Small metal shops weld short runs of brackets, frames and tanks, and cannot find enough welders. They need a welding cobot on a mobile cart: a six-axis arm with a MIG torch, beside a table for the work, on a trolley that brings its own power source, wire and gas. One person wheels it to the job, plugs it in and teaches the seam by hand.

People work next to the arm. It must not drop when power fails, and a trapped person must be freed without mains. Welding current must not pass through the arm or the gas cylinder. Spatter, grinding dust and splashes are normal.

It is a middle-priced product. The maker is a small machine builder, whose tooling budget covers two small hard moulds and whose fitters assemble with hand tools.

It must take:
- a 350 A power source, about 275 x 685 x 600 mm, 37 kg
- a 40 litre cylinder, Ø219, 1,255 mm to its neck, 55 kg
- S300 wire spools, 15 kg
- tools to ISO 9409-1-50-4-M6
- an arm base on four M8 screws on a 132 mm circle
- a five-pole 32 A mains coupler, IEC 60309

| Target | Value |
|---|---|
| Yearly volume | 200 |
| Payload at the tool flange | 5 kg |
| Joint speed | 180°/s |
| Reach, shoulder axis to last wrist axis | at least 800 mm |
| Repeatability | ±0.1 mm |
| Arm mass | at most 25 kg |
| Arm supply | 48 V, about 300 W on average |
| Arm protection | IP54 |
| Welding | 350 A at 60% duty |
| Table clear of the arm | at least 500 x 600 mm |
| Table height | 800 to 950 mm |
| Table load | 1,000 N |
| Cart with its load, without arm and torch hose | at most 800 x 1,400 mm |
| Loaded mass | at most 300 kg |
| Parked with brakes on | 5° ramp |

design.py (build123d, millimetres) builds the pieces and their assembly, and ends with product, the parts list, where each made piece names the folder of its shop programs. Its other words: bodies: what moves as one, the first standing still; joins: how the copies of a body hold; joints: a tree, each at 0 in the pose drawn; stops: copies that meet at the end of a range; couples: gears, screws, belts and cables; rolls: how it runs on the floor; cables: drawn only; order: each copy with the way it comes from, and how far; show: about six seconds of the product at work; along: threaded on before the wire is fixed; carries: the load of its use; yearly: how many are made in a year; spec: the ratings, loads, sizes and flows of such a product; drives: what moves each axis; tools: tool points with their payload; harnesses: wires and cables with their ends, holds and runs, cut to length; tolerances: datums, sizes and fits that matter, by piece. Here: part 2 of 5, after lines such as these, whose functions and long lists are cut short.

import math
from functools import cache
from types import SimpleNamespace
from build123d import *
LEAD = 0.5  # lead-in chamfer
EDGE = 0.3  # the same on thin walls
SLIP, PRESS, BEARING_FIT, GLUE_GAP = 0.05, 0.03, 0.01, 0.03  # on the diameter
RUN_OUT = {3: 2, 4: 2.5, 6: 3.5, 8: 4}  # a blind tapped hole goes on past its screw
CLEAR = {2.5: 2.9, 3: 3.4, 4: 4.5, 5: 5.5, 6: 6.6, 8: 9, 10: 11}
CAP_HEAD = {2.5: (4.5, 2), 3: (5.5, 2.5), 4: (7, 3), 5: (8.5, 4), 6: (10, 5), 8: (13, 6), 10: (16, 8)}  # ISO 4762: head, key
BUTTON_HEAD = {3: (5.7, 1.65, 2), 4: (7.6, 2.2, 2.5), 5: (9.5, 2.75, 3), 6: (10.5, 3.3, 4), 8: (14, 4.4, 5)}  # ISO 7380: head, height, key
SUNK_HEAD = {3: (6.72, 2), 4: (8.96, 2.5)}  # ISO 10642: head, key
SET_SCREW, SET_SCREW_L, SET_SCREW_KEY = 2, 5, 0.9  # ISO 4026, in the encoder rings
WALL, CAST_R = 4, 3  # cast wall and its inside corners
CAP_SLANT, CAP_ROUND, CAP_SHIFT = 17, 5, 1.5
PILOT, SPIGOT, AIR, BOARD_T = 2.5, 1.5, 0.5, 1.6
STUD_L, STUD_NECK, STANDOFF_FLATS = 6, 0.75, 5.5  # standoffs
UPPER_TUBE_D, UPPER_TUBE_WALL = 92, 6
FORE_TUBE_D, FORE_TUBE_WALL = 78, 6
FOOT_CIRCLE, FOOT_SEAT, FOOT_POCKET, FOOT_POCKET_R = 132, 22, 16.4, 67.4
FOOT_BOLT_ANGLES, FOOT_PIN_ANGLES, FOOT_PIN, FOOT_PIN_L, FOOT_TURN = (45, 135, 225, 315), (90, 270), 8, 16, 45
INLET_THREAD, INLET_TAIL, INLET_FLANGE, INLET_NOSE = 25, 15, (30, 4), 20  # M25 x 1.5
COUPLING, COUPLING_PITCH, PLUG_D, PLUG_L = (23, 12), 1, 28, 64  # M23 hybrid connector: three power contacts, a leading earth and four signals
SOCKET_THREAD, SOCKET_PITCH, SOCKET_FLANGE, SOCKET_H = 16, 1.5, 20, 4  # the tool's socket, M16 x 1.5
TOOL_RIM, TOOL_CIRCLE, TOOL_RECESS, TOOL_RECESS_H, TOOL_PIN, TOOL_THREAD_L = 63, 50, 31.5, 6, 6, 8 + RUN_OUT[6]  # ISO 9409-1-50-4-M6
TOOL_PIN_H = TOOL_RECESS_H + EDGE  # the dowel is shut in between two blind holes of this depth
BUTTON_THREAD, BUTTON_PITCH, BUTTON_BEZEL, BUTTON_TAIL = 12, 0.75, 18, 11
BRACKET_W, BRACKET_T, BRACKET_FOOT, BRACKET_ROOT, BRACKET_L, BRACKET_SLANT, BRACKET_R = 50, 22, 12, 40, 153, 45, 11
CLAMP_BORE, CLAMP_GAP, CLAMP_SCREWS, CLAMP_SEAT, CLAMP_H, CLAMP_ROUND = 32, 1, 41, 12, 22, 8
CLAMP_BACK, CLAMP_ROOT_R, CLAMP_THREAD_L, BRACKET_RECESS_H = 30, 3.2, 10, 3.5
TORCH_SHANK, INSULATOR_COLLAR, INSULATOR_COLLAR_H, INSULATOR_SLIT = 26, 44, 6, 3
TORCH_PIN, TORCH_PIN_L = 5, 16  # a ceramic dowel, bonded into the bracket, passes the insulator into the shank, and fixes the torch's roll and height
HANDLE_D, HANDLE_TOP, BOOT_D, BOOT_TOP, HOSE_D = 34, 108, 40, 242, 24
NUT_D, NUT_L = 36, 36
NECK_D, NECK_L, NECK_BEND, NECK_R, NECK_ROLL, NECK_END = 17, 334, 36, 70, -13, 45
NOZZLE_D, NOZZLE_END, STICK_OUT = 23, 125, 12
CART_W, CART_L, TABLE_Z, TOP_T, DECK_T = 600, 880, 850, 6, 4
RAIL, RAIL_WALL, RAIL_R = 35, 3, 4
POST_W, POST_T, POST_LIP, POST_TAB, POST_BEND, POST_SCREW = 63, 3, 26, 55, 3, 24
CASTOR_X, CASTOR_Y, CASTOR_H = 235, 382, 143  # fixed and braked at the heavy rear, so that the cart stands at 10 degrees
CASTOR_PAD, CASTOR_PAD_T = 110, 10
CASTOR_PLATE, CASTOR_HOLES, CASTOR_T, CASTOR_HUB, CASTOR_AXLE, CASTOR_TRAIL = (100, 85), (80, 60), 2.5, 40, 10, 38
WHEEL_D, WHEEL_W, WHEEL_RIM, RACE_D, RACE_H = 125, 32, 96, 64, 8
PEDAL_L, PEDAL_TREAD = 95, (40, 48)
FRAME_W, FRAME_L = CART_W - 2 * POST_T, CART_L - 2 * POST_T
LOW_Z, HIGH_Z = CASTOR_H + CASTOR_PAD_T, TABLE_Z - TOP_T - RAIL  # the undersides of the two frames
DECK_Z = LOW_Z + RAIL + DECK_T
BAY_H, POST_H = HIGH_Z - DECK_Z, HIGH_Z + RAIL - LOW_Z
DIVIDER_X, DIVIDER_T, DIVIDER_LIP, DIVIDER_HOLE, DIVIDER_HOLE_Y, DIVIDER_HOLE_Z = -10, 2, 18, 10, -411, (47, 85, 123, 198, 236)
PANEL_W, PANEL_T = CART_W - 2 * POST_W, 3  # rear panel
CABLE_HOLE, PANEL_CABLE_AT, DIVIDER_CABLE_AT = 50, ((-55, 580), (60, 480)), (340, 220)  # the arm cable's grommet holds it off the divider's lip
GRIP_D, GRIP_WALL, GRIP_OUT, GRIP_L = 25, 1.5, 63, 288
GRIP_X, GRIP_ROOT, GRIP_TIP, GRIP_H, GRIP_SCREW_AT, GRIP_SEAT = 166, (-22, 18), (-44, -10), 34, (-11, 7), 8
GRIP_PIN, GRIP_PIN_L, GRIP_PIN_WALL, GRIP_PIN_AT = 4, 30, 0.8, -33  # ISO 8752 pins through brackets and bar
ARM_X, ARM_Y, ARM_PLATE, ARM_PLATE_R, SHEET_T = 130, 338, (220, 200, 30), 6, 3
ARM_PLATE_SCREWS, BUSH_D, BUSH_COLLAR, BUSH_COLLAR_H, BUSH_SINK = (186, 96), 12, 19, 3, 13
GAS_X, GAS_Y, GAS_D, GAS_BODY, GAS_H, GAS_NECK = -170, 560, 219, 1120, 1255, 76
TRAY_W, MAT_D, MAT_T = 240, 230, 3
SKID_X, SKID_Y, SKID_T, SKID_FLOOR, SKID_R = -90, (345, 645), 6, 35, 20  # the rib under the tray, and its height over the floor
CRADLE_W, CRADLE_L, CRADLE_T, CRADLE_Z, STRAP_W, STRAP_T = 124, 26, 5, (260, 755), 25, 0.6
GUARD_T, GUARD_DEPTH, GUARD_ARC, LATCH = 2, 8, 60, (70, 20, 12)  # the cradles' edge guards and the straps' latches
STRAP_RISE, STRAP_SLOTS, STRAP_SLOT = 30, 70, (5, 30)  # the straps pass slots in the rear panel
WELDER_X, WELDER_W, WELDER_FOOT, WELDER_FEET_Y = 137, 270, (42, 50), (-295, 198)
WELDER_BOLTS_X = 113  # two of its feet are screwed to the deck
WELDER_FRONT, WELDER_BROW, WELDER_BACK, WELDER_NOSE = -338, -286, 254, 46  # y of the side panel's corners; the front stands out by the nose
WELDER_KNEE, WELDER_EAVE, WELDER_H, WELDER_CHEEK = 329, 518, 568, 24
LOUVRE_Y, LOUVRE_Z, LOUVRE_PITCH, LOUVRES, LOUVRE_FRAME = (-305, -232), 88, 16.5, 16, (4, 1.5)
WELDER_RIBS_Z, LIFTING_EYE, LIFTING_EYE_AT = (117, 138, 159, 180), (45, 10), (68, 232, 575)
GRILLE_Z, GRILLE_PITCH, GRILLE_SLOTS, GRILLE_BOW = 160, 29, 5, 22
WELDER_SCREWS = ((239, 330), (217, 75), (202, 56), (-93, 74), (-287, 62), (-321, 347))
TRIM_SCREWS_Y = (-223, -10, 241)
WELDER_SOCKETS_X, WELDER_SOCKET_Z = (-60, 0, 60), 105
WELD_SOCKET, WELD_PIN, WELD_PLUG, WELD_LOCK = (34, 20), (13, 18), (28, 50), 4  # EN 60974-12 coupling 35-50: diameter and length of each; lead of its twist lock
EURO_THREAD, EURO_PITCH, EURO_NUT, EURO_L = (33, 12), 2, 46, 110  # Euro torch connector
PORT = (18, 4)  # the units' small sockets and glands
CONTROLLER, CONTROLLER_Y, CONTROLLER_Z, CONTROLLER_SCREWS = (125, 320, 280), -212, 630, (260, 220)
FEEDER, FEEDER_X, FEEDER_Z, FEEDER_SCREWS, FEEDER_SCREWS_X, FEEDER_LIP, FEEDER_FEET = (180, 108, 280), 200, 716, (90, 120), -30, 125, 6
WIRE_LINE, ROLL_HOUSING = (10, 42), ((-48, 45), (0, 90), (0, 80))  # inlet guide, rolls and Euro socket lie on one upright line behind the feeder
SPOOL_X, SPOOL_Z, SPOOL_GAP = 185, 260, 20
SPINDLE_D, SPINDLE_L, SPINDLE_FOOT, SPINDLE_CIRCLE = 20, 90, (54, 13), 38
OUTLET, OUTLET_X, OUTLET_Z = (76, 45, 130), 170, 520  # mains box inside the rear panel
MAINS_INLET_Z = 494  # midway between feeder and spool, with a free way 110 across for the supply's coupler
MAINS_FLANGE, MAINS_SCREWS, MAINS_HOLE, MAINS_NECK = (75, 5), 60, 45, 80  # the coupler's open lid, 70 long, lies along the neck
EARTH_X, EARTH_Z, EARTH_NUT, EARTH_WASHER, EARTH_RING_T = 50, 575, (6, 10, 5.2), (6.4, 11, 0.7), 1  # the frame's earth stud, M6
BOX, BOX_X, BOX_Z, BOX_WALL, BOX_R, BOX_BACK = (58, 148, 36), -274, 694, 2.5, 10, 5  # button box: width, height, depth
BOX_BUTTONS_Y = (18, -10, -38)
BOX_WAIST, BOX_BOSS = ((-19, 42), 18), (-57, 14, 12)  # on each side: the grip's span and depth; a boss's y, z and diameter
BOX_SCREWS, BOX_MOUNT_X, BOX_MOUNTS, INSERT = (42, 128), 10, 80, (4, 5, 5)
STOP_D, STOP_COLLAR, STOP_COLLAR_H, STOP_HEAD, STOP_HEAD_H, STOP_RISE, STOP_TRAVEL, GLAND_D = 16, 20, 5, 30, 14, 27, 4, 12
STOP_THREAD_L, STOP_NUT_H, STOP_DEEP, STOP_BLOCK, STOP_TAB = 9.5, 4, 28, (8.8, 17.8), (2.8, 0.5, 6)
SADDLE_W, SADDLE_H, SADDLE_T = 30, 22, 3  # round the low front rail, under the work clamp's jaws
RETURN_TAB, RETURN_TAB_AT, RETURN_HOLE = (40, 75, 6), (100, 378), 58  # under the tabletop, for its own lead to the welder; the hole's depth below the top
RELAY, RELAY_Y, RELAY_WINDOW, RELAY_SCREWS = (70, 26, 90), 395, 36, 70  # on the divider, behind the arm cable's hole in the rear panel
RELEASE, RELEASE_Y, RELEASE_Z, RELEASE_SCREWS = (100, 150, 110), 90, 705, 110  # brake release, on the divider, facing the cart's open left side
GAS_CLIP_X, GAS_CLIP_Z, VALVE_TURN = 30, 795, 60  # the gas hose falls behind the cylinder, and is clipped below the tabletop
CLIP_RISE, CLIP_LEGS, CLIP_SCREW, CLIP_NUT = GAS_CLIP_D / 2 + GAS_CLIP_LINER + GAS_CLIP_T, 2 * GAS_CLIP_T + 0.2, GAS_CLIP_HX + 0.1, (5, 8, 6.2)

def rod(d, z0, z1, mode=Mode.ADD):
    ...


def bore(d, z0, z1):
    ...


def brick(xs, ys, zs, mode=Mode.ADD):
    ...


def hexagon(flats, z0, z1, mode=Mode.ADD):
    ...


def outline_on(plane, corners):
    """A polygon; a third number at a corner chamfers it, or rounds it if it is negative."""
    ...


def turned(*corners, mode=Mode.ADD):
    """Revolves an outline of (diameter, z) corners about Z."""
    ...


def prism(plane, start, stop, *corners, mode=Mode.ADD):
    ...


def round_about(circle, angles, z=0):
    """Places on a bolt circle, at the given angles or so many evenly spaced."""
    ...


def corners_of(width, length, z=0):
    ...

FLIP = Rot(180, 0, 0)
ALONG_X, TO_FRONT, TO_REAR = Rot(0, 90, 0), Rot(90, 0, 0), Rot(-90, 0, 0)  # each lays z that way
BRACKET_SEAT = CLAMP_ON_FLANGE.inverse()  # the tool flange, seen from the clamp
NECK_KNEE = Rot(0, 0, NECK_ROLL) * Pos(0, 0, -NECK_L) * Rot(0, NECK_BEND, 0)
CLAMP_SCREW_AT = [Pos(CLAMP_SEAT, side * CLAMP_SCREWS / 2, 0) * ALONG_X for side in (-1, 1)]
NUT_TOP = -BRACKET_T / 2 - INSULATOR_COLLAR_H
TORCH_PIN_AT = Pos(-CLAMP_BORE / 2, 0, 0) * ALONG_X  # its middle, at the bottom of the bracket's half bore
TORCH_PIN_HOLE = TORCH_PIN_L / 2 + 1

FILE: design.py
def bracket_outline():
    """The bracket from the side: a foot on the flange and a slanted arm."""
    slant = math.radians(BRACKET_SLANT)
    knee = BRACKET_T / 2 / math.sin(slant) - BRACKET_FOOT / 2 / math.tan(slant)
    foot = [(BRACKET_ROOT + knee, 0), (-TOOL_RIM / 2, 0), (-TOOL_RIM / 2, -BRACKET_FOOT), (BRACKET_ROOT - knee, -BRACKET_FOOT)]
    heel, toe, tip, crook = [(p.X, p.Z) for p in ((BRACKET_SEAT * Pos(x, 0, z)).position for x, z in foot)]
    return outline_on(Plane.XZ, [heel, toe, (*tip, -CAST_R), (*crook, -BRACKET_R), (-CLAMP_GAP / 2, -BRACKET_T / 2), (-CLAMP_GAP / 2, BRACKET_T / 2)])


def make_torch_bracket():
    with BuildPart() as part:
        extrude(bracket_outline(), BRACKET_W / 2, both=True)
        bore(CLAMP_BORE, -BRACKET_T, BRACKET_T)
        with Locations(*CLAMP_SCREW_AT):
            bore(4, 0, -CLAMP_SEAT - CLAMP_GAP / 2 - CLAMP_THREAD_L)
        with Locations(TORCH_PIN_AT):
            bore(TORCH_PIN + GLUE_GAP, 1, -TORCH_PIN_HOLE)
        with Locations(BRACKET_SEAT):
            bore(TOOL_RECESS, 0, -BRACKET_RECESS_H)
            with Locations(*round_about(TOOL_CIRCLE, 4)):
                bore(CLEAR[6], 0, -BRACKET_FOOT)
            with Locations((-TOOL_CIRCLE / 2, 0)):
                bore(TOOL_PIN + 0.1, 0, -TOOL_PIN_H)
    return part.part


def make_clamp_cap():
    with BuildPart() as part:
        prism(Plane.XY, -BRACKET_T / 2, BRACKET_T / 2, (CLAMP_GAP / 2, -BRACKET_W / 2), (CLAMP_SEAT, -BRACKET_W / 2), (CLAMP_SEAT, -CLAMP_BACK / 2, -CLAMP_ROOT_R), (CLAMP_H, 3 - CLAMP_BACK / 2, -CLAMP_ROUND),
              (CLAMP_H, CLAMP_BACK / 2 - 3, -CLAMP_ROUND), (CLAMP_SEAT, CLAMP_BACK / 2, -CLAMP_ROOT_R), (CLAMP_SEAT, BRACKET_W / 2), (CLAMP_GAP / 2, BRACKET_W / 2))
        bore(CLAMP_BORE, -BRACKET_T, BRACKET_T)
        with Locations(*CLAMP_SCREW_AT):
            bore(CLEAR[4], 0, -CLAMP_SEAT)
    return part.part


def make_centring_ring():
    with BuildPart() as part:
        turned((TOOL_RECESS - 9.5, -TOOL_RECESS_H / 2), (TOOL_RECESS - SLIP, -TOOL_RECESS_H / 2, LEAD), (TOOL_RECESS - SLIP, TOOL_RECESS_H, LEAD), (TOOL_RECESS - 9.5, TOOL_RECESS_H))
    return part.part


def make_torch_insulator():
    with BuildPart() as part:
        turned((TORCH_SHANK, NUT_TOP), (INSULATOR_COLLAR, NUT_TOP, LEAD), (INSULATOR_COLLAR, -BRACKET_T / 2 - AIR), (CLAMP_BORE, -BRACKET_T / 2 - AIR), (CLAMP_BORE, BRACKET_T / 2, LEAD), (TORCH_SHANK, BRACKET_T / 2, LEAD))
        brick((-INSULATOR_SLIT / 2, INSULATOR_SLIT / 2), (0, INSULATOR_COLLAR), (NUT_TOP, BRACKET_T), Mode.SUBTRACT)
        with Locations(TORCH_PIN_AT):
            bore(TORCH_PIN + 0.2, -1, TORCH_PIN_HOLE)
    return part.part


def make_torch_handle():
    with BuildPart() as part:
        turned((6, NUT_TOP), (TORCH_SHANK, NUT_TOP), (TORCH_SHANK, BRACKET_T / 2), (HANDLE_D, BRACKET_T / 2, 1), (HANDLE_D, HANDLE_TOP), (6, HANDLE_TOP))
        with Locations(TORCH_PIN_AT):
            bore(TORCH_PIN, 0, TORCH_PIN_HOLE)
    return part.part


def make_torch_boot():
    with BuildPart() as part:
        turned((6, HANDLE_TOP), (BOOT_D, HANDLE_TOP, -3), (BOOT_D, HANDLE_TOP + 28), (BOOT_D - 4, HANDLE_TOP + 34), (HOSE_D + 7, BOOT_TOP, -2), (6, BOOT_TOP))
    return part.part


def make_torch_nut():
    with BuildPart() as part:
        turned((6, NUT_TOP), (NUT_D, NUT_TOP, 2), (NUT_D, NUT_TOP - NUT_L + 8, -6), (NECK_D + 6, NUT_TOP - NUT_L), (6, NUT_TOP - NUT_L))
        with Locations(*round_about(NUT_D + 1, 6, NUT_TOP - NUT_L / 2)):  # spanner flats
            Box(4, NUT_D, NUT_L, mode=Mode.SUBTRACT)
    return part.part


def make_torch_neck():
    with BuildPart() as part:
        with BuildLine():
            FilletPolyline((0, 0, NUT_TOP - NUT_L), NECK_KNEE.position, (NECK_KNEE * Pos(0, 0, -NECK_END)).position, radius=NECK_R)
        with BuildSketch(Plane.XY.offset(NUT_TOP - NUT_L)):
            Circle(NECK_D / 2)
            Circle(3, mode=Mode.SUBTRACT)
        sweep()
    return part.part


def make_gas_nozzle():
    with BuildPart() as part:
        turned((10, -NECK_END), (NOZZLE_D, -NECK_END, 1), (NOZZLE_D, 22 - NOZZLE_END), (NOZZLE_D - 4, -NOZZLE_END), (NOZZLE_D - 7, -NOZZLE_END), (NOZZLE_D - 5, -NECK_END - 20), (10, -NECK_END - 20))
    return part.part


def make_contact_tip():
    """Gas diffuser, contact tip and the wire that sticks out of it."""
    with BuildPart() as part:
        turned((6, -NECK_END), (10, -NECK_END), (10, 32 - NOZZLE_END), (8, 30 - NOZZLE_END), (8, 2 - NOZZLE_END, 2), (1.2, 2 - NOZZLE_END),
               (1.2, -NOZZLE_END - STICK_OUT), (0, -NOZZLE_END - STICK_OUT), (0, 36 - NOZZLE_END), (6, 36 - NOZZLE_END))
        with Locations(Pos(0, 0, 42 - NOZZLE_END) * ALONG_X):
            bore(3, -6, 6)
    return part.part


STRAP_AT, STRAP_TURN, STRAP_EYE = 208, 58, 26  # the hose's strap on the upper arm's tube, and its eye's distance from the tube
GUIDE_AT, GUIDE_TURN, GUIDE_EYE = 73, 243, 64  # the one on the forearm's tube
HOSE_STRAP_W, HOSE_STRAP_T = 20, 0.8
WORM_TURN, WORM, WORM_HEAD = 80, (11, 22), (8, 6)  # the strap's worm housing beside the eye, and its hexagon
EYE_BORE, EYE_WALL, EYE_L, EYE_FLARE = 30, 6, 24, 4
EYE_FOOT_L, EYE_FOOT_T, EYE_FOOT_ARC, EYE_STALK = 60, 4, 70, 12  # the saddle under the strap, and the web that stands on it
EYE_SCREWS, EYE_EAR, EYE_LID_EAR, EYE_SCREW_L, EYE_INSERT_HOLE = 50, (12, 10), 6, 12, 7.5
LOOP_RISE, LOOP_TURN = EYE_BORE + EYE_WALL, 75  # the spare loop crosses itself on the upper arm's eye, and leaves it downward, toward the feeder
LOOP_CROSSING = Pos(LOOP_RISE, 0, 0) * Rot(LOOP_TURN, 0, 0)
EYE_SCREW_AT = [Pos(0, side * EYE_SCREWS / 2, 0) * ALONG_X for side in (-1, 1)]


def hose_strap(tube):
    """A worm-drive clamp, drawn tight round the tube and over the eye's saddle."""
    radius, over = tube / 2, tube / 2 + EYE_FOOT_T
    edge = EYE_FOOT_ARC / 2
    leaves = edge + math.degrees(math.acos(radius / over))
    low, low_edge, high_edge, high = (Vector(r, 0).rotate(Axis.Z, angle) for r, angle in ((radius, -leaves), (over, -edge), (over, edge), (radius, leaves)))
    with BuildPart() as part:
        with BuildSketch():
            with BuildLine():
                Line(low, low_edge)
                ThreePointArc(low_edge, (over, 0), high_edge)
                Line(high_edge, high)
                ThreePointArc(high, (-radius, 0), low)
            inside = make_face()
            offset(amount=HOSE_STRAP_T)
            add(inside, mode=Mode.SUBTRACT)
        extrude(amount=HOSE_STRAP_W / 2, both=True)
        with Locations(Rot(0, 0, WORM_TURN) * Pos(radius + (HOSE_STRAP_T + WORM[0]) / 2, 0, 0) * TO_REAR):
            rod(WORM[0], -WORM[1] / 2, WORM[1] / 2)
            with Locations((0, 0, WORM[1] / 2)):
                add(nut(WORM_HEAD[0] / 2, *WORM_HEAD))
    return part.part


def eye_half(ear):
    """The torch hose slides and turns in all three eyes, so that its spare loop serves every axis. ear: how far, and to which side, its ears reach."""
    outer, end, tip = EYE_BORE + 2 * EYE_WALL, EYE_L / 2, (EYE_SCREWS + EYE_EAR[0]) / 2
    with BuildPart() as half:
        rod(outer, -end, end)
        split(bisect_by=Plane.YZ, keep=Keep.TOP if ear > 0 else Keep.BOTTOM)
        prism(Plane.XY, -end, end, (0, -tip), (ear, -tip, -2), (ear, tip, -2), (0, tip))
    return half.part


def eye_bore():
    mouth, end = EYE_BORE + 2 * EYE_FLARE, EYE_L / 2
    half = [(EYE_BORE, end - EYE_FLARE, -2 * EYE_FLARE), (mouth, end), (mouth, EYE_FOOT_L), (0, EYE_FOOT_L)]
    with BuildPart() as room:
        turned(*[(d, -z, *rest) for d, z, *rest in reversed(half)], *half)
    return room.part


def hose_eye(tube, distance):
    """Half an eye on a web and a saddle; the strap passes through the web's foot."""
    axis, end, foot = -distance - tube / 2, EYE_L / 2, EYE_FOOT_L / 2
    with BuildPart() as part:
        add(eye_half(-EYE_EAR[1]))
        side = [(-EYE_EAR[1], end), (EYE_FOOT_T - distance, foot), (-EYE_FOOT_T - distance, foot)]
        prism(Plane.XZ, -EYE_STALK / 2, EYE_STALK / 2, *side, *[(x, -z) for x, z in reversed(side)])
        with Locations((axis, 0)):
            bore(tube + EYE_FOOT_T, -foot, foot)
            bore(tube + 2 * EYE_FOOT_T + 4 * HOSE_STRAP_T, -HOSE_STRAP_W / 2 - AIR, HOSE_STRAP_W / 2 + AIR)
        saddle = [(tube / 2, -foot), (tube / 2 + EYE_FOOT_T, -foot), (tube / 2 + EYE_FOOT_T, foot), (tube / 2, foot)]
        revolve(outline_on(Plane(Pos(axis, 0) * Rot(0, 0, -EYE_FOOT_ARC / 2) * TO_FRONT), saddle), Axis((axis, 0, 0), (0, 0, 1)), EYE_FOOT_ARC)
        add(eye_bore(), mode=Mode.SUBTRACT)
        with Locations(*EYE_SCREW_AT):
            bore(INSERT[1], 0, -EYE_INSERT_HOLE)
    return part.part


def make_upper_arm_hose_eye():
    return hose_eye(UPPER_TUBE_D, STRAP_EYE)


def make_forearm_hose_eye():
    return hose_eye(FORE_TUBE_D, GUIDE_EYE)


def make_upper_arm_hose_loop_eye():
    """It shuts the upper arm's eye, and carries half an eye across its back for the loop's second pass."""
    with BuildPart() as part:
        add(eye_half(EYE_LID_EAR))
        with Locations(LOOP_CROSSING):
            add(eye_half(-EYE_EAR[1]))
        with Locations(ALONG_X):
            rod(EYE_L - 2, 0, LOOP_RISE)
        with Locations(Pos(), LOOP_CROSSING):
            add(eye_bore(), mode=Mode.SUBTRACT)
        with Locations(*EYE_SCREW_AT):
            bore(CLEAR[4], 0, EYE_LID_EAR)
        with Locations(*[LOOP_CROSSING * p for p in EYE_SCREW_AT]):
            bore(INSERT[1], 0, -EYE_INSERT_HOLE)
    return part.part


def make_hose_eye_lid():
    with BuildPart() as part:
        add(eye_half(EYE_LID_EAR))
        add(eye_bore(), mode=Mode.SUBTRACT)
        with Locations(*EYE_SCREW_AT):
            bore(CLEAR[4], 0, EYE_LID_EAR)
    return part.part


# ================================================================ cart
def rail(length):
    with BuildPart() as part:
        with BuildSketch(Plane.YZ):
            RectangleRounded(RAIL, RAIL, RAIL_R)
            RectangleRounded(RAIL - 2 * RAIL_WALL, RAIL - 2 * RAIL_WALL, RAIL_R - RAIL_WALL, mode=Mode.SUBTRACT)
        extrude(amount=length / 2, both=True)
    return part.part


def make_side_rail():
    return rail(FRAME_L - 2 * RAIL)


def make_cross_rail():
    return rail(FRAME_W - 2 * RAIL)


GRIP_ENDS = [Pos(GRIP_X, -RAIL / 2, 0), Pos(-GRIP_X, -RAIL / 2, 0) * Rot(0, 180, 0)]
GRIP_ACCESS = 12  # the screws pass through the rail's rear wall
GRIP_HOLES = [Pos(x, 0, 0) * TO_FRONT for x in GRIP_SCREW_AT]


def make_handle_rail():
    with BuildPart() as part:
        add(make_cross_rail())
        with Locations(*[end * hole for end in GRIP_ENDS for hole in GRIP_HOLES]):
            bore(CLEAR[6], 0, -RAIL_WALL)
            bore(GRIP_ACCESS, RAIL_WALL - RAIL, -RAIL)
    return part.part


BLOCK_HOLES = [Pos(POST_SCREW, POST_T, RAIL / 2) * TO_FRONT, Pos(POST_T, POST_SCREW, RAIL / 2) * Rot(0, -90, 0)]
BLOCK_THREAD_L = 9 + RUN_OUT[8]


def make_corner_block():
    """Joins two rails and takes a post's screws; like the post's, its origin is the cart's corner."""
    with BuildPart() as part:
        with BuildSketch():
            with Locations((POST_T + RAIL / 2, POST_T + RAIL / 2)):
                RectangleRounded(RAIL, RAIL, POST_BEND)
        extrude(amount=RAIL)
        with Locations(*BLOCK_HOLES):
            bore(8, 0, -BLOCK_THREAD_L)
    return part.part


POST_LIP_Z = RAIL + DECK_T + 1, POST_H - RAIL - 1


def make_post():
    inner, outer, leg = -POST_BEND, -POST_BEND - POST_T, POST_W - POST_T
    with BuildPart() as part:
        prism(Plane.XY, 0, POST_H, (0, 0, outer), (POST_W, 0, outer), (POST_W, POST_LIP), (leg, POST_LIP), (leg, POST_T, inner), (POST_T, POST_T, inner),
              (POST_T, leg, inner), (POST_LIP, leg), (POST_LIP, POST_W), (0, POST_W, outer))
        for span in ((0, POST_LIP_Z[0]), (POST_LIP_Z[1], POST_H)):  # the lips stop short of the frames
            brick((POST_TAB, POST_W), (0, POST_W), span, Mode.SUBTRACT)
            brick((0, POST_W), (POST_TAB, POST_W), span, Mode.SUBTRACT)
        with Locations(*[Pos(0, 0, z) * hole for z in (0, POST_H - RAIL) for hole in BLOCK_HOLES]):
            bore(CLEAR[8], 0, POST_T)
    return part.part


BOX_ON_POST = [(CART_W / 2 + BOX_X + BOX_MOUNT_X, BOX_Z - LOW_Z + side * BOX_MOUNTS / 2) for side in (-1, 1)]


def make_button_post():
    with BuildPart() as part:
        add(make_post())
        with Locations(*[Pos(x, 0, z) * TO_REAR for x, z in BOX_ON_POST]):
            bore(CLEAR[4], 0, POST_T)
    return part.part


def slab(width, length, thick, radius):
    with BuildSketch(mode=Mode.PRIVATE) as outline:
        RectangleRounded(width, length, radius)
    extrude(outline.sketch, thick)


def make_tabletop():
    """It stays bare and is only oiled, as the welding current returns through it."""
    with BuildPart() as part:
        slab(CART_W, CART_L, TOP_T, POST_BEND + POST_T)
        with Locations(*[Pos(ARM_X, ARM_Y) * p for p in corners_of(*ARM_PLATE_SCREWS)]):
            bore(CLEAR[8], 0, TOP_T)
    return part.part


def make_return_saddle():
    """Bare like the tabletop: both jaws of the work clamp bite on it."""
    inner, outer, out_r = RAIL / 2, RAIL / 2 + SADDLE_T, -POST_BEND - SADDLE_T
    half = [(outer, 0, out_r), (outer, SADDLE_H), (inner, SADDLE_H), (inner, SADDLE_T, -POST_BEND)]
    with BuildPart() as part:
        prism(Plane.YZ, -SADDLE_W / 2, SADDLE_W / 2, *half, *[(-y, *rest) for y, *rest in reversed(half)])
    return part.part


def make_return_tab():
    """Bare, and welded under the tabletop; y runs up to it."""
    width, height, thick = RETURN_TAB
    with BuildPart() as part:
        prism(Plane.XY, 0, thick, (-width / 2, 0), (-width / 2, -height, -RAIL_R), (width / 2, -height, -RAIL_R), (width / 2, 0))
        with Locations((0, -RETURN_HOLE)):
            bore(CLEAR[10], 0, thick)
    return part.part


WELDER_BOLTS = [Pos(side * WELDER_BOLTS_X, y) for side, y in zip((-1, 1), WELDER_FEET_Y)]


def make_deck():
    with BuildPart() as part:
        slab(FRAME_W - 2, FRAME_L - 2, DECK_T, POST_BEND)
        with Locations(*[Pos(WELDER_X, 0) * p for p in WELDER_BOLTS]):
            bore(CLEAR[6], 0, DECK_T)
    return part.part


CASTOR_BOLTS = corners_of(*CASTOR_HOLES[::-1])


def make_castor_pad():
    with BuildPart() as part:
        slab(CASTOR_PAD, CASTOR_PAD, CASTOR_PAD_T, RAIL_R)
        with Locations(*CASTOR_BOLTS):
            bore(8, 0, CASTOR_PAD_T)
    return part.part


DIVIDER_L = FRAME_L - 2 * RAIL_R
CONTROLLER_HOLES = [Pos(0, CONTROLLER_Y, CONTROLLER_Z - DECK_Z) * ALONG_X * p for p in corners_of(*CONTROLLER_SCREWS[::-1])]
DIVIDER_CABLE_HOLE = Pos(-DIVIDER_T, *DIVIDER_CABLE_AT) * ALONG_X
RELEASE_HOLES = [Pos(0, RELEASE_Y + side * RELEASE_SCREWS / 2, RELEASE_Z - DECK_Z) * ALONG_X for side in (-1, 1)]
RELAY_HOLES = [Pos(0, RELAY_Y, PANEL_CABLE_AT[0][1] - DECK_Z + side * RELAY_SCREWS / 2) * ALONG_X for side in (-1, 1)]


def make_divider():
    t, end = DIVIDER_T, DIVIDER_L / 2
    with BuildPart() as part:
        prism(Plane.XY, 0, BAY_H, (0, -end, -2 * t), (0, end, -2 * t), (-DIVIDER_LIP, end), (-DIVIDER_LIP, end - t), (-t, end - t, -t), (-t, t - end, -t), (-DIVIDER_LIP, t - end), (-DIVIDER_LIP, -end))
        with Locations(*[Pos(0, DIVIDER_HOLE_Y, z) * ALONG_X for z in DIVIDER_HOLE_Z]):
            bore(DIVIDER_HOLE, 0, -t)
        with Locations(*CONTROLLER_HOLES, *RELEASE_HOLES):
            bore(CLEAR[6], 0, -t)
        with Locations(*RELAY_HOLES):
            bore(CLEAR[4], 0, -t)
        with Locations(DIVIDER_CABLE_HOLE):
            bore(CABLE_HOLE, 0, t)
    return part.part


# places on the rear panel as it lies flat: x as on the cart, y up from its lower edge, z toward the bay
FEEDER_HOLES = [Pos(FEEDER_X + FEEDER_SCREWS_X, FEEDER_Z - LOW_Z) * p for p in corners_of(*FEEDER_SCREWS)]
OUTLET_MIDDLE = Pos(OUTLET_X, OUTLET_Z - LOW_Z)
OUTLET_HOLES = [OUTLET_MIDDLE * Pos(side * 28, 35) for side in (-1, 1)]
MAINS_INLET_AT = Pos(OUTLET_X, MAINS_INLET_Z - LOW_Z)
MAINS_INLET_HOLES = [MAINS_INLET_AT * p for p in corners_of(MAINS_SCREWS, MAINS_SCREWS)]
CLIP_ON_PANEL = Pos(GAS_CLIP_X - CLIP_SCREW, GAS_CLIP_Z - LOW_Z)
HUB_HOLES = [Pos(SPOOL_X, SPOOL_Z - LOW_Z) * p for p in round_about(SPINDLE_CIRCLE, (90, 210, 330))]

EARTH_HOLE = Pos(EARTH_X, EARTH_Z - LOW_Z)
PANEL_CABLE_HOLES = [Pos(x, z - LOW_Z) for x, z in PANEL_CABLE_AT]


def make_rear_panel():
    with BuildPart() as part:
        brick((-PANEL_W / 2, PANEL_W / 2), (0, POST_H), (0, PANEL_T))
        with Locations(*FEEDER_HOLES, *OUTLET_HOLES, *HUB_HOLES, EARTH_HOLE):
            bore(CLEAR[6], 0, PANEL_T)
        with Locations(*PANEL_CABLE_HOLES):
            bore(CABLE_HOLE, 0, PANEL_T)
        with Locations(MAINS_INLET_AT):
            bore(MAINS_HOLE, 0, PANEL_T)
        with Locations(*MAINS_INLET_HOLES, CLIP_ON_PANEL):
            bore(CLEAR[5], 0, PANEL_T)
        with Locations(*[(GAS_X + side * (STRAP_SLOTS + STRAP_SLOT[0]) / 2, z + STRAP_RISE - LOW_Z, PANEL_T / 2) for side in (-1, 1) for z in CRADLE_Z]):
            Box(*STRAP_SLOT, PANEL_T, mode=Mode.SUBTRACT)
    return part.part


def make_cylinder_tray():
    """It is also the pad of the rear left castor, whose middle is its origin."""
    edge, middle = -CASTOR_PAD / 2, GAS_Y - CASTOR_Y
    with BuildPart() as part:
        prism(Plane.XY, 0, CASTOR_PAD_T, (edge, middle), (edge, edge, -RAIL_R), (edge + TRAY_W, edge, -RAIL_R), (edge + TRAY_W, middle))
        with Locations((edge + TRAY_W / 2, middle)):
            rod(TRAY_W, 0, CASTOR_PAD_T)
        with Locations(*CASTOR_BOLTS):
            bore(8, 0, CASTOR_PAD_T)
    return part.part


def make_tray_skid():
    """Stiffens the tray, and meets the floor when the cart rears by 8 degrees; x runs to the rear, y up to the tray."""
    length, low = SKID_Y[1] - SKID_Y[0], SKID_FLOOR - CASTOR_H
    with BuildPart() as part:
        prism(Plane.XY, 0, SKID_T, (0, 0), (0, -SKID_R), (length - 2 * SKID_R, low, -SKID_R), (length, low, -SKID_R), (length, 0))
    return part.part


def make_cylinder_mat():
    """With the edge guards and the straps' coating, it keeps the cylinder out of the welding circuit."""
    with BuildPart() as part:
        rod(MAT_D, 0, MAT_T)
    return part.part


def make_cylinder_cradle():
    with BuildPart() as part:
        brick((-CRADLE_W / 2, CRADLE_W / 2), (0, CRADLE_L), (0, CRADLE_T))
        with Locations((0, GAS_Y - CART_L / 2)):
            bore(GAS_D + 2 * GUARD_T, 0, CRADLE_T)
    return part.part


def make_cradle_guard():
    face, edge, hem, low, high = GAS_D / 2, GAS_D / 2 + GUARD_T, GAS_D / 2 + GUARD_DEPTH, -GUARD_T, CRADLE_T + GUARD_T
    with BuildPart() as part:
        channel = [(face, low), (hem, low), (hem, 0), (edge, 0), (edge, CRADLE_T), (hem, CRADLE_T), (hem, high), (face, high)]
        revolve(outline_on(Plane.XZ.rotated((0, 0, -90 - GUARD_ARC / 2)), channel), Axis.Z, GUARD_ARC)
    return part.part


def make_cylinder_strap():
    """A coated steel band, which spatter cannot melt, through two slots of the rear panel."""
    radius, slot, panel = GAS_D / 2, STRAP_SLOTS / 2, CART_L / 2 - GAS_Y
    angle = math.atan2(slot, -panel) + math.acos(radius / math.hypot(slot, panel))
    side = [(slot, panel - PANEL_T), (slot, panel), (radius * math.sin(angle), -radius * math.cos(angle))]
    with BuildPart() as part:
        with BuildSketch():
            with BuildLine():
                ends = Polyline(*[(-x, y) for x, y in reversed(side)], *side)
                ThreePointArc(ends @ 1, (0, radius), ends @ 0)
            inside = make_face()
            offset(amount=STRAP_T)
            add(inside, mode=Mode.SUBTRACT)
        extrude(amount=STRAP_W / 2, both=True)
    return part.part


def make_strap_latch():
    """The toggle latch on the band, shut past its centre, as one solid"""
    (length, width, height), back = LATCH, GAS_D / 2 + STRAP_T
    with BuildPart() as part:
        prism(Plane.XY, -width / 2, width / 2, (-length / 2, back - height), (length / 2, back - height), (length / 2, back + 2, -3), (-length / 2, back + height, -8))
        bore(2 * back, -width, width)
    return part.part


GRIP_PIN_HOLE = Pos(GRIP_PIN_AT, -GRIP_OUT, GRIP_H / 2)
BAR_PIN_HOLES = [Pos(side * (GRIP_X + GRIP_PIN_AT), 0, GRIP_D / 2) for side in (-1, 1)]


def make_handle_bar():
    with BuildPart() as part:
        with Locations(ALONG_X):
            rod(GRIP_D, -GRIP_L / 2, GRIP_L / 2)
            bore(GRIP_D - 2 * GRIP_WALL, -GRIP_L / 2, GRIP_L / 2)
        with Locations(*BAR_PIN_HOLES):
            bore(GRIP_PIN, 1, -GRIP_D - 1)
    return part.part


def handle_bracket_views():
    """Its outline from above and from the side."""
    tip, half = -GRIP_OUT - GRIP_H / 2, GRIP_H / 2
    above = outline_on(Plane.XY, [(GRIP_ROOT[0], 0), (GRIP_TIP[0], tip / 2, -half), (GRIP_TIP[0], tip), (GRIP_TIP[1], tip), (GRIP_ROOT[1], -GRIP_SEAT), (GRIP_ROOT[1], 0)])
    return above, outline_on(Plane.YZ, [(0, -half), (0, half), (tip, half, 1 - half), (tip, -half, 1 - half)])


GRIP_SOCKET, GRIP_SOCKET_END, GRIP_THREAD_L = GRIP_D + 0.3, GRIP_L / 2 - GRIP_X + 0.2, 10 + RUN_OUT[6]


def make_handle_bracket():
    above, side = handle_bracket_views()
    with BuildPart() as part:
        extrude(above, GRIP_H / 2, both=True)
        extrude(side, GRIP_OUT, both=True, mode=Mode.INTERSECT)
        with Locations(Pos(0, -GRIP_OUT, 0) * ALONG_X):
            bore(GRIP_SOCKET, GRIP_TIP[0], GRIP_SOCKET_END)
        with Locations(*GRIP_HOLES):
            bore(6, 0, GRIP_THREAD_L)
        with Locations(GRIP_PIN_HOLE):
            bore(GRIP_PIN, 0, -GRIP_H)
    return part.part


FOOT_ON_PLATE = Rot(0, 0, FOOT_TURN)
FOOT_THREAD_L = 13 + RUN_OUT[8]


def make_arm_plate():
    top = ARM_PLATE[2]
    with BuildPart() as part:
        slab(*ARM_PLATE, ARM_PLATE_R)
        with Locations(*corners_of(*ARM_PLATE_SCREWS)):
            bore(BUSH_D, 0, top)
            bore(BUSH_COLLAR + 1, top - BUSH_SINK, top)
        with Locations(*[FOOT_ON_PLATE * p for p in round_about(FOOT_CIRCLE, FOOT_BOLT_ANGLES, top)]):
            bore(8, 0, -FOOT_THREAD_L)
        with Locations(*[FOOT_ON_PLATE * p for p in round_about(FOOT_CIRCLE, FOOT_PIN_ANGLES, top)]):
            bore(FOOT_PIN - BEARING_FIT, 0, -FOOT_PIN_L / 2 - 1)
    return part.part


def make_insulating_sheet():
    with BuildPart() as part:
        slab(*ARM_PLATE[:2], SHEET_T, ARM_PLATE_R)
        with Locations(*corners_of(*ARM_PLATE_SCREWS)):
            bore(CLEAR[8], 0, SHEET_T)
    return part.part


def make_insulating_bush():
    tip = BUSH_SINK + 1 - ARM_PLATE[2]
    with BuildPart() as part:
        turned((CLEAR[8], tip), (BUSH_D - 0.3, tip, LEAD), (BUSH_D - 0.3, 0), (BUSH_COLLAR, 0), (BUSH_COLLAR, BUSH_COLLAR_H, EDGE), (CLEAR[8], BUSH_COLLAR_H))
    return part.part


# ---------------------------------------------------------------- button box: x across, y up, z from its back cover to its face
STOP_ON_BOX = Pos(0, BOX[1] / 2, BOX[2] / 2 - 2) * TO_REAR
GLAND_ON_BOX = Pos(0, -BOX[1] / 2, BOX[2] / 2 - 4) * TO_FRONT
BOX_INSERTS = [Pos(BOX_MOUNT_X, side * BOX_MOUNTS / 2, -BOX_BACK) * FLIP for side in (-1, 1)]
BOX_BUTTONS = [Pos(0, y, BOX[2]) for y in BOX_BUTTONS_Y]


def make_button_box():
    width, height, depth = BOX
    with BuildPart() as part:
        slab(width, height, depth, BOX_R)
        fillet(part.faces().sort_by(Axis.Z)[-1].edges(), CAP_ROUND)
        slab_room = offset(part.faces().sort_by(Axis.Z)[0], -BOX_WALL, mode=Mode.PRIVATE)
        extrude(slab_room, depth - BOX_WALL, dir=(0, 0, 1), mode=Mode.SUBTRACT)
        for side in (-1, 1):
            brick((side * (width / 2 - 1), side * width), BOX_WAIST[0], (0, BOX_WAIST[1]), Mode.SUBTRACT)
            with Locations(Pos(side * width / 2, *BOX_BOSS[:2]) * ALONG_X):
                rod(BOX_BOSS[2], -1, 1)
        with Locations(*corners_of(*BOX_SCREWS)):
            rod(12, 0, depth - BOX_WALL)
            bore(2.3, 0, 10)
        for places, d in (([STOP_ON_BOX], STOP_D), ([GLAND_ON_BOX], GLAND_D), (BOX_BUTTONS, BUTTON_THREAD)):
            with Locations(*places):
                bore(d + 0.3, 0, -BOX_WALL)
    return part.part


def make_button_box_back():
    with BuildPart() as part:
        slab(*BOX[:2], -BOX_BACK, BOX_R)
        with Locations(*corners_of(*BOX_SCREWS)):
            bore(3.3, 0, -BOX_BACK)
            bore(6.2, -2, -BOX_BACK)
        with Locations(*BOX_INSERTS):
            bore(INSERT[1], 0, -BOX_BACK)
    return part.part


# ================================================================ bought parts
def cap_screw(d, length):
    head, key = CAP_HEAD[d]
    with BuildPart() as part:
        turned((0, -length), (d, -length, d / 10), (d, 0), (head, 0), (head, d, d / 10), (0, d))
        hexagon(key, 0.45 * d, d, Mode.SUBTRACT)
    return part.part


def button_screw(d, length):
    head, height, key = BUTTON_HEAD[d]
    with BuildPart() as part:
        turned((0, -length), (d, -length, d / 10), (d, 0), (head, 0), (head, height, -0.8 * height * 0.95), (0, height))
        hexagon(key, 0.4 * height, height, Mode.SUBTRACT)
    return part.part


def sunk_screw(d, length):
    head, key = SUNK_HEAD[d]
    with BuildPart() as part:
        turned((0, -length), (d, -length, d / 10), (d, (d - head) / 2), (head, 0), (0, 0))
        hexagon(key, -0.5 * d, 0, Mode.SUBTRACT)
    return part.part


def make_set_screw():
    with BuildPart() as part:
        turned((0, -SET_SCREW_L), (SET_SCREW, -SET_SCREW_L, SET_SCREW / 8), (SET_SCREW, 0), (0, 0))
        hexagon(SET_SCREW_KEY, -SET_SCREW, 0, Mode.SUBTRACT)
    return part.part


def make_handle_pin():
    with BuildPart() as part:
        rod(GRIP_PIN, 0, -GRIP_PIN_L)
        chamfer(part.edges().filter_by(GeomType.CIRCLE), 0.75, GRIP_PIN_WALL / 2)
        bore(GRIP_PIN - 2 * GRIP_PIN_WALL, 0, -GRIP_PIN_L)
        with Locations((0, -GRIP_PIN / 2, -GRIP_PIN_L / 2)):
            Box(0.6 * GRIP_PIN_WALL, GRIP_PIN, GRIP_PIN_L, mode=Mode.SUBTRACT)
    return part.part


def tapping_screw(d, length):
    with BuildPart() as part:
        turned((0, -length), (0.6, -length), (d, 2.3 - length), (d, 0), (5.5, 0), (5.5, 2.4, 1), (0, 2.4))
        with Locations(*round_about(0, (0, 90), 2.4)):
            Box(3, 0.7, 2.6, mode=Mode.SUBTRACT)
    return part.part


def nut(d, flats, height):
    with BuildPart() as part:
        hexagon(flats, 0, height)
        bore(d, 0, height)
    return part.part


def washer(inside, outside, thick):
    with BuildPart() as part:
        rod(outside, 0, thick)
        bore(inside, 0, thick)
    return part.part


def make_box_insert():
    thread, outside, length = INSERT
    with BuildPart() as part:
        rod(outside, -length, 0)
        bore(thread, -length, 0)
    return part.part


def dowel(d, length):
    with BuildPart() as part:
        turned((0, 0), (d, 0, EDGE), (d, length, EDGE), (0, length))
    return part.part


def standoff_depth(length):
    return min(6, length - 1.5)


def standoff(length):
    corners, core = 1.18 * STANDOFF_FLATS, 2.35
    with BuildPart() as part:
        turned((0, -STUD_L), (3, -STUD_L, EDGE), (3, -STUD_NECK), (core, -STUD_NECK), (core, 0), (corners, 0, 0.44), (corners, length, 0.44), (0, length))
        with BuildSketch(Plane.XY.offset(-STUD_L)):
            RegularPolygon(STANDOFF_FLATS / 2, 6, major_radius=False, rotation=30)
        extrude(amount=STUD_L + length, mode=Mode.INTERSECT)
        bore(3, length - standoff_depth(length), length)
    return part.part


def panel_socket(tail):
    with BuildPart() as part:
        turned((0, -tail), (SOCKET_THREAD, -tail, LEAD), (SOCKET_THREAD, 0), (SOCKET_FLANGE, 0), (SOCKET_FLANGE, SOCKET_H, LEAD), (12, SOCKET_H), (12, -5), (8.4, -5), (8.4, SOCKET_H - AIR), (0, SOCKET_H - AIR))
        with Locations(*round_about(5.5, 7), Pos()):
            bore(1, -3, SOCKET_H)
    return part.part


def make_base_socket():
    (flange, flange_h), (thread, depth) = INLET_FLANGE, COUPLING
    with BuildPart() as part:
        turned((0, -INLET_TAIL), (INLET_THREAD, -INLET_TAIL, LEAD), (INLET_THREAD, 0), (flange, 0), (flange, flange_h, LEAD), (thread, flange_h), (thread, INLET_NOSE, LEAD),
               (thread - 3, INLET_NOSE), (thread - 3, INLET_NOSE - depth), (0, INLET_NOSE - depth))
        for d, places in ((2, round_about(11, (90, 150, 210, 270))), (1, round_about(13, (-45, -15, 15, 45)))):
            with Locations(*places):
                rod(d, INLET_NOSE - depth, INLET_NOSE - 3)
    return part.part


def make_arm_plug():
    """Coupling nut, shell and gland, without the contacts"""
    thread, depth = COUPLING
    with BuildPart() as part:
        turned((0, 0), (thread, 0), (thread, -depth), (PLUG_D, -depth, 1), (PLUG_D, depth, 1), (PLUG_D - 3, depth), (PLUG_D - 3, PLUG_L - depth), (PLUG_D - 10, PLUG_L), (0, PLUG_L))
    return part.part


def make_push_button():
    with BuildPart() as part:
        turned((0, -BUTTON_TAIL), (BUTTON_THREAD, -BUTTON_TAIL, LEAD), (BUTTON_THREAD, 0), (BUTTON_BEZEL, 0), (BUTTON_BEZEL, 2, 1), (13, 2), (13, 1), (11, 1), (11, 3, LEAD), (0, 3))
    return part.part


def make_stop_button_body():
    with BuildPart() as part:
        turned((0, -STOP_THREAD_L), (STOP_D, -STOP_THREAD_L), (STOP_D, 0), (STOP_COLLAR, 0), (STOP_COLLAR, STOP_COLLAR_H, -1.2), (0, STOP_COLLAR_H))
        bore(0.82 * STOP_D + 0.3, 0, STOP_COLLAR_H)
    return part.part


def make_stop_button_head():
    stem, under, arrows = 0.82 * STOP_D, STOP_RISE - STOP_HEAD_H, 0.19 * STOP_HEAD
    with BuildPart() as part:
        turned((0, STOP_COLLAR_H - 0.8), (stem, STOP_COLLAR_H - 0.8), (stem, under), (STOP_HEAD, under, -1.5), (STOP_HEAD, STOP_RISE, -STOP_HEAD_H / 2), (0, STOP_RISE))
        with BuildSketch(Plane.XY.offset(STOP_RISE)):  # arrows that show the way to turn
            for angle in (0, 120, 240):
                SlotArc(CenterArc((0, 0), arrows, angle, 60), 0.035 * STOP_HEAD)
            with PolarLocations(arrows, 3):
                RegularPolygon(0.07 * STOP_HEAD, 3, rotation=30)
        extrude(amount=-0.7, mode=Mode.SUBTRACT)
    return part.part


def make_stop_button_nut():
    with BuildPart() as part:
        rod(STOP_COLLAR, -2, -2 - STOP_NUT_H)
        bore(STOP_D, -2, -2 - STOP_NUT_H)
        with PolarLocations(STOP_COLLAR / 2, 12):
            bore(2, -2, -2 - STOP_NUT_H)
    return part.part


STOP_TABS = corners_of(STOP_BLOCK[0], STOP_BLOCK[1] - 1.6 * STOP_TAB[0], -STOP_DEEP - STOP_TAB[2] / 2)


def make_stop_button_contacts():
    coupling = -STOP_THREAD_L - 6
    with BuildPart() as part:
        with Locations((0, 0, coupling + 3)):
            Box(STOP_COLLAR, STOP_COLLAR, 6)
        fillet(part.edges().filter_by(Axis.Z), 2)
        with Locations(*[(side * STOP_BLOCK[0] / 2, 0, (coupling - STOP_DEEP) / 2) for side in (-1, 1)]):
            Box(STOP_BLOCK[0] - 0.3, STOP_BLOCK[1], STOP_DEEP + coupling)
        with Locations(*STOP_TABS):
            Box(*STOP_TAB)
    return part.part


def make_cable_gland():
    with BuildPart() as part:
        hexagon(15, 0, 4)
        turned((0, -8), (GLAND_D, -8), (GLAND_D, 4), (14, 4), (14, 16, 1), (9, 16), (8, 50), (0, 50))
        bore(6.5, -8, 50)
    return part.part


AXLE_Z = WHEEL_D / 2 - CASTOR_H


def castor_plate():
    slab(*CASTOR_PLATE, -CASTOR_T, 8)
    with Locations(*corners_of(*CASTOR_HOLES)):
        bore(CLEAR[8], 0, -CASTOR_T)


def castor_legs(top, span, trail):
    """Two pressed legs that taper to the axle bolt."""
    for y in (-CASTOR_HUB / 2 - CASTOR_T, CASTOR_HUB / 2):
        prism(Plane.XZ, y, y + CASTOR_T, (span[0], top), (span[1], top), (12 - trail, AXLE_Z - 13, -9), (-12 - trail, AXLE_Z - 13, -9))
    with Locations(Pos(-trail, 0, AXLE_Z) * TO_FRONT, Pos(-trail, 0, AXLE_Z) * TO_REAR):
        rod(CASTOR_AXLE, 0, CASTOR_HUB / 2)
        rod(16, CASTOR_HUB / 2 + CASTOR_T, CASTOR_HUB / 2 + CASTOR_T + 6)


def make_fixed_castor_bracket():
    with BuildPart() as part:
        castor_plate()
        castor_legs(-CASTOR_T, (-30, 30), 0)
        side, z = CASTOR_HUB / 2 + CASTOR_T, AXLE_Z
        prism(Plane.XZ, -side - CASTOR_T, -side, (12, z - 11, -8), (12, z + 11, -8), (-PEDAL_L, z + 11), (-PEDAL_L, z), (PEDAL_TREAD[0] - PEDAL_L, z - 11))
        brick((-PEDAL_L, PEDAL_TREAD[0] - PEDAL_L), (side, side + PEDAL_TREAD[1]), (z + 8, z + 11))
        prism(Plane.YZ, -PEDAL_L, CASTOR_T - PEDAL_L, (side, z), (side + PEDAL_TREAD[1], z + 6), (side + PEDAL_TREAD[1], z + 8), (side, z + 8))
    return part.part


def make_swivel_castor_plate():
    floor = -2 * CASTOR_T - RACE_H - 0.2
    with BuildPart() as part:
        castor_plate()
        turned((0, -CASTOR_T), (RACE_D - 18, -CASTOR_T), (RACE_D - 5, 0.2 - CASTOR_T - RACE_H / 2), (12, 0.2 - CASTOR_T - RACE_H / 2), (12, floor), (18, floor), (12, floor - 3), (0, floor - 3))
    return part.part


def make_swivel_castor_fork():
    top = -CASTOR_T - RACE_H
    with BuildPart() as part:
        turned((0, top - CASTOR_T), (RACE_D, top - CASTOR_T), (RACE_D, top), (RACE_D - 5, top + RACE_H / 2), (0, top + RACE_H / 2))
        bore(12.2, top - CASTOR_T, 0)
        castor_legs(top, (-62, 22), CASTOR_TRAIL)
    return part.part


def make_castor_wheel():
    with BuildPart() as part:
        half = [(CASTOR_AXLE + 0.2, CASTOR_HUB / 2 - 0.2), (23, CASTOR_HUB / 2 - 0.2), (26, 8), (WHEEL_RIM - 10, 8), (WHEEL_RIM - 6, WHEEL_W / 2), (WHEEL_RIM, WHEEL_W / 2)]
        turned(*half, *[(d, -z) for d, z in reversed(half)])
    return part.part


def make_castor_tyre():
    with BuildPart() as part:
        turned((WHEEL_RIM, -WHEEL_W / 2), (WHEEL_D, -WHEEL_W / 2, -7), (WHEEL_D, WHEEL_W / 2, -7), (WHEEL_RIM, WHEEL_W / 2))
    return part.part


# ---------------------------------------------------------------- welder: x from its middle, y as on the cart, z from the deck
WELDER_PANEL = Pos(0, WELDER_FRONT - WELDER_NOSE + 6, WELDER_KNEE + 36) * Rot(90 - math.degrees(math.atan2(WELDER_BROW - WELDER_FRONT, WELDER_EAVE - WELDER_KNEE - 36)), 0, 0)
WELDER_INNER = WELDER_W / 2 - WELDER_CHEEK
WELDER_SOCKETS = [Pos(x, WELDER_FRONT - WELD_SOCKET[1], WELDER_SOCKET_Z) * TO_FRONT for x in WELDER_SOCKETS_X]

# the mouths of the units' sockets and glands, each in its unit's frame
WELDER_PLUS, WELDER_MINUS = (Pos(x, WELDER_BACK + WELD_SOCKET[1], z) * TO_REAR for x, z in ((-30, 380), (-90, 410)))
WELDER_PORTS = {name: Pos(x, WELDER_BACK + PORT[1], z) * TO_REAR for name, x, z in (("link", -60, 260), ("feeder", -90, 330), ("mains", 70, 480))}
CONTROLLER_PORTS = {name: Pos(-55, CONTROLLER_Y + y, CONTROLLER_Z - DECK_Z - CONTROLLER[2] / 2 - PORT[1]) * FLIP for name, y in (("buttons", -90), ("arm", -30), ("link", 50), ("mains", 120))}
CONTROLLER_PORTS |= {name: Pos(-55, CONTROLLER_Y + CONTROLLER[1] / 2 + PORT[1], z - DECK_Z) * TO_REAR for name, z in (("release", 570), ("relay", 520))}
RELEASE_MIDDLE = Pos(-DIVIDER_T - RELEASE[0] / 2, RELEASE_Y, RELEASE_Z - DECK_Z)
RELAY_MIDDLE = Pos(-DIVIDER_T - RELAY[0] / 2, RELAY_Y, PANEL_CABLE_AT[0][1] - DECK_Z)
RELEASE_PORT = RELEASE_MIDDLE * Pos(0, 0, -RELEASE[2] / 2 - PORT[1]) * FLIP
RELAY_PORT = RELAY_MIDDLE * Pos(RELAY[0] / 4, 0, -RELAY[2] / 2 - PORT[1]) * FLIP
FEEDER_BACK = Pos(FEEDER_X, FEEDER_Z - LOW_Z, -FEEDER[1]) * FLIP
FEEDER_SIDE = Pos(FEEDER_X - FEEDER[0] / 2, FEEDER_Z - LOW_Z, -FEEDER[1] / 2) * Rot(0, -90, 0)
FEEDER_TORCH, FEEDER_PLUS = FEEDER_BACK * Pos(WIRE_LINE[0], -EURO_THREAD[1], WIRE_LINE[1]) * TO_FRONT, FEEDER_SIDE * Pos(-28, -105, WELD_SOCKET[1])
FEEDER_PORTS = {"gas": FEEDER_SIDE * Pos(32, 5, PORT[1]), "wire": FEEDER_BACK * Pos(WIRE_LINE[0], ROLL_HOUSING[1][1] + PORT[1], WIRE_LINE[1]) * TO_REAR,
                "control": FEEDER_SIDE * Pos(22, -40, PORT[1])}
OUTLET_PORTS = {name: OUTLET_MIDDLE * Pos(0, side * (OUTLET[2] / 2 + PORT[1]), PANEL_T + OUTLET[1] / 2) * turn for name, side, turn in (("welder", 1, TO_REAR), ("controller", -1, TO_FRONT))}
OUTLET_PORTS["earth"] = Pos(OUTLET_X - OUTLET[0] / 2 - PORT[1], EARTH_Z - LOW_Z - PORT[0], PANEL_T + OUTLET[1] / 2) * Rot(0, -90, 0)


def ports(places):
    with Locations(*places.values()):
        rod(PORT[0], 0, -PORT[1])


def weld_sockets(*places):
    with Locations(*places):
        rod(WELD_SOCKET[0], 0, -WELD_SOCKET[1])
        bore(WELD_PIN[0], 0, -WELD_PIN[1] - 1)


def make_welder_case():
    side, (foot, sill) = WELDER_W / 2, WELDER_FOOT
    with BuildPart() as part:
        prism(Plane.YZ, -side, side, (WELDER_FRONT, sill), (WELDER_BACK, sill), (WELDER_BACK, WELDER_EAVE), (WELDER_BROW, WELDER_EAVE), (WELDER_FRONT, WELDER_KNEE))
        brick((-WELDER_INNER, WELDER_INNER), (WELDER_BROW, WELDER_BACK), (WELDER_EAVE, WELDER_EAVE + 10))
        for way in (-1, 1):
            for y in WELDER_FEET_Y:
                brick((way * side, way * (side - 30)), (y - foot / 2, y + foot / 2), (0, sill))
            rim, proud = LOUVRE_FRAME
            for extra, mode in ((rim, Mode.ADD), (0, Mode.SUBTRACT)):
                brick((way * side, way * (side + proud)), (LOUVRE_Y[0] - extra, LOUVRE_Y[1] + extra), (LOUVRE_Z - extra, LOUVRE_Z + LOUVRES * LOUVRE_PITCH - 4 + extra), mode)
            for z in WELDER_RIBS_Z:
                brick((way * side, way * (side + 1)), (WELDER_FRONT, LOUVRE_Y[0] - rim), (z - 1, z + 1))
            teeth = [(way * (side - depth), LOUVRE_Z + k * LOUVRE_PITCH + rise) for k in range(LOUVRES) for depth, rise in ((1, 0), (9, LOUVRE_PITCH - 4), (1, LOUVRE_PITCH - 4))]
            prism(Plane.XZ, -LOUVRE_Y[1], -LOUVRE_Y[0], (way * side, LOUVRE_Z), *teeth[:-1], (way * side, teeth[-1][1]), mode=Mode.SUBTRACT)
            with Locations(*[Pos(way * side, y, z) * Rot(0, way * 90, 0) for y, z in WELDER_SCREWS]):
                bore(12, 0, -3)
                rod(8, -3, 0)
        with Locations(*WELDER_BOLTS):
            bore(6, 0, 12)
        ports(WELDER_PORTS)
        weld_sockets(WELDER_PLUS, WELDER_MINUS)
    return part.part


def make_welder_lifting_eye():
    (outer, wire), (x, y, z) = LIFTING_EYE, LIFTING_EYE_AT
    with BuildPart() as part:
        with Locations(Pos(x, y, z) * Rot(0, 0, 45) * TO_FRONT):
            Torus((outer - wire) / 2, wire / 2)
        with Locations((x, y)):
            rod(wire - 2, WELDER_EAVE + 10, z - (outer - wire) / 2)
            rod(2 * wire, WELDER_EAVE + 10, z - outer / 2 - 4)
    return part.part


def make_welder_trim():
    side, nose = WELDER_CHEEK / 2, WELDER_FRONT - WELDER_NOSE
    brow = WELDER_BROW - WELDER_NOSE
    with BuildPart() as part:
        prism(Plane.YZ, -side, side, (WELDER_FRONT, WELDER_KNEE), (WELDER_BROW, WELDER_EAVE), (WELDER_BACK + 6, WELDER_EAVE), (WELDER_BACK + 22, WELDER_EAVE + 18, -10),
              (WELDER_BACK - 12, WELDER_H), (brow + 24, WELDER_H), (brow - 4, WELDER_H - 28), (nose, WELDER_KNEE + 50), (nose, WELDER_KNEE))
        chamfer(part.edges().filter_by(lambda e: abs(e.center().X) > 1 and e.center().Y < brow + 24 and e.center().Z > WELDER_KNEE + 1 and max(v.Y for v in e.vertices()) < WELDER_BROW), 8)
        prism(Plane.XZ, -WELDER_BACK - 30, -nose, (-side, 0), (side, 0), (side, WELDER_H, 10), (-side, WELDER_H, 10), mode=Mode.INTERSECT)
        with Locations(*[Pos(way * side, y, WELDER_EAVE + 8) * Rot(0, way * 90, 0) for y in TRIM_SCREWS_Y for way in (-1, 1)]):
            bore(12, 0, -6)
            rod(8, -6, -3)
    return part.part


def make_welder_bumper():
    with BuildPart() as part:
        prism(Plane.YZ, -WELDER_CHEEK / 2, WELDER_CHEEK / 2, (WELDER_FRONT, WELDER_FOOT[1] + 10), (WELDER_FRONT, GRILLE_Z), (WELDER_FRONT - WELDER_NOSE, GRILLE_Z), (WELDER_FRONT - WELDER_NOSE + 6, WELDER_FOOT[1] + 10, -12))
    return part.part


def make_welder_front():
    nose, side = WELDER_FRONT - WELDER_NOSE, WELDER_W / 2
    with BuildPart() as part:
        with BuildSketch(Plane.XY.offset(GRILLE_Z)):  # bowed grille
            with BuildLine():
                Polyline((-side, nose), (-side, WELDER_FRONT), (side, WELDER_FRONT), (side, nose))
                ThreePointArc((side, nose), (0, nose - GRILLE_BOW), (-side, nose))
            make_face()
        extrude(amount=WELDER_KNEE - GRILLE_Z)
        with Locations(*[(0, nose - 4, GRILLE_Z + (k + 0.9) * GRILLE_PITCH) for k in range(GRILLE_SLOTS)]):
            Box(WELDER_W - 12, 2 * GRILLE_BOW + 20, GRILLE_PITCH / 2, mode=Mode.SUBTRACT)
        prism(Plane.YZ, -WELDER_INNER, WELDER_INNER, (WELDER_FRONT, WELDER_KNEE), (WELDER_BROW, WELDER_EAVE), (WELDER_BROW, WELDER_H - 22), (WELDER_BROW - WELDER_NOSE + 10, WELDER_H - 28),
              (WELDER_BROW - WELDER_NOSE + 6, WELDER_EAVE), (nose + 6, WELDER_KNEE + 36), (nose - 4, WELDER_KNEE))
        brick((-WELDER_INNER, WELDER_INNER), (WELDER_FRONT - 8, WELDER_FRONT), (WELDER_FOOT[1], GRILLE_Z))
        weld_sockets(*WELDER_SOCKETS)
    return part.part
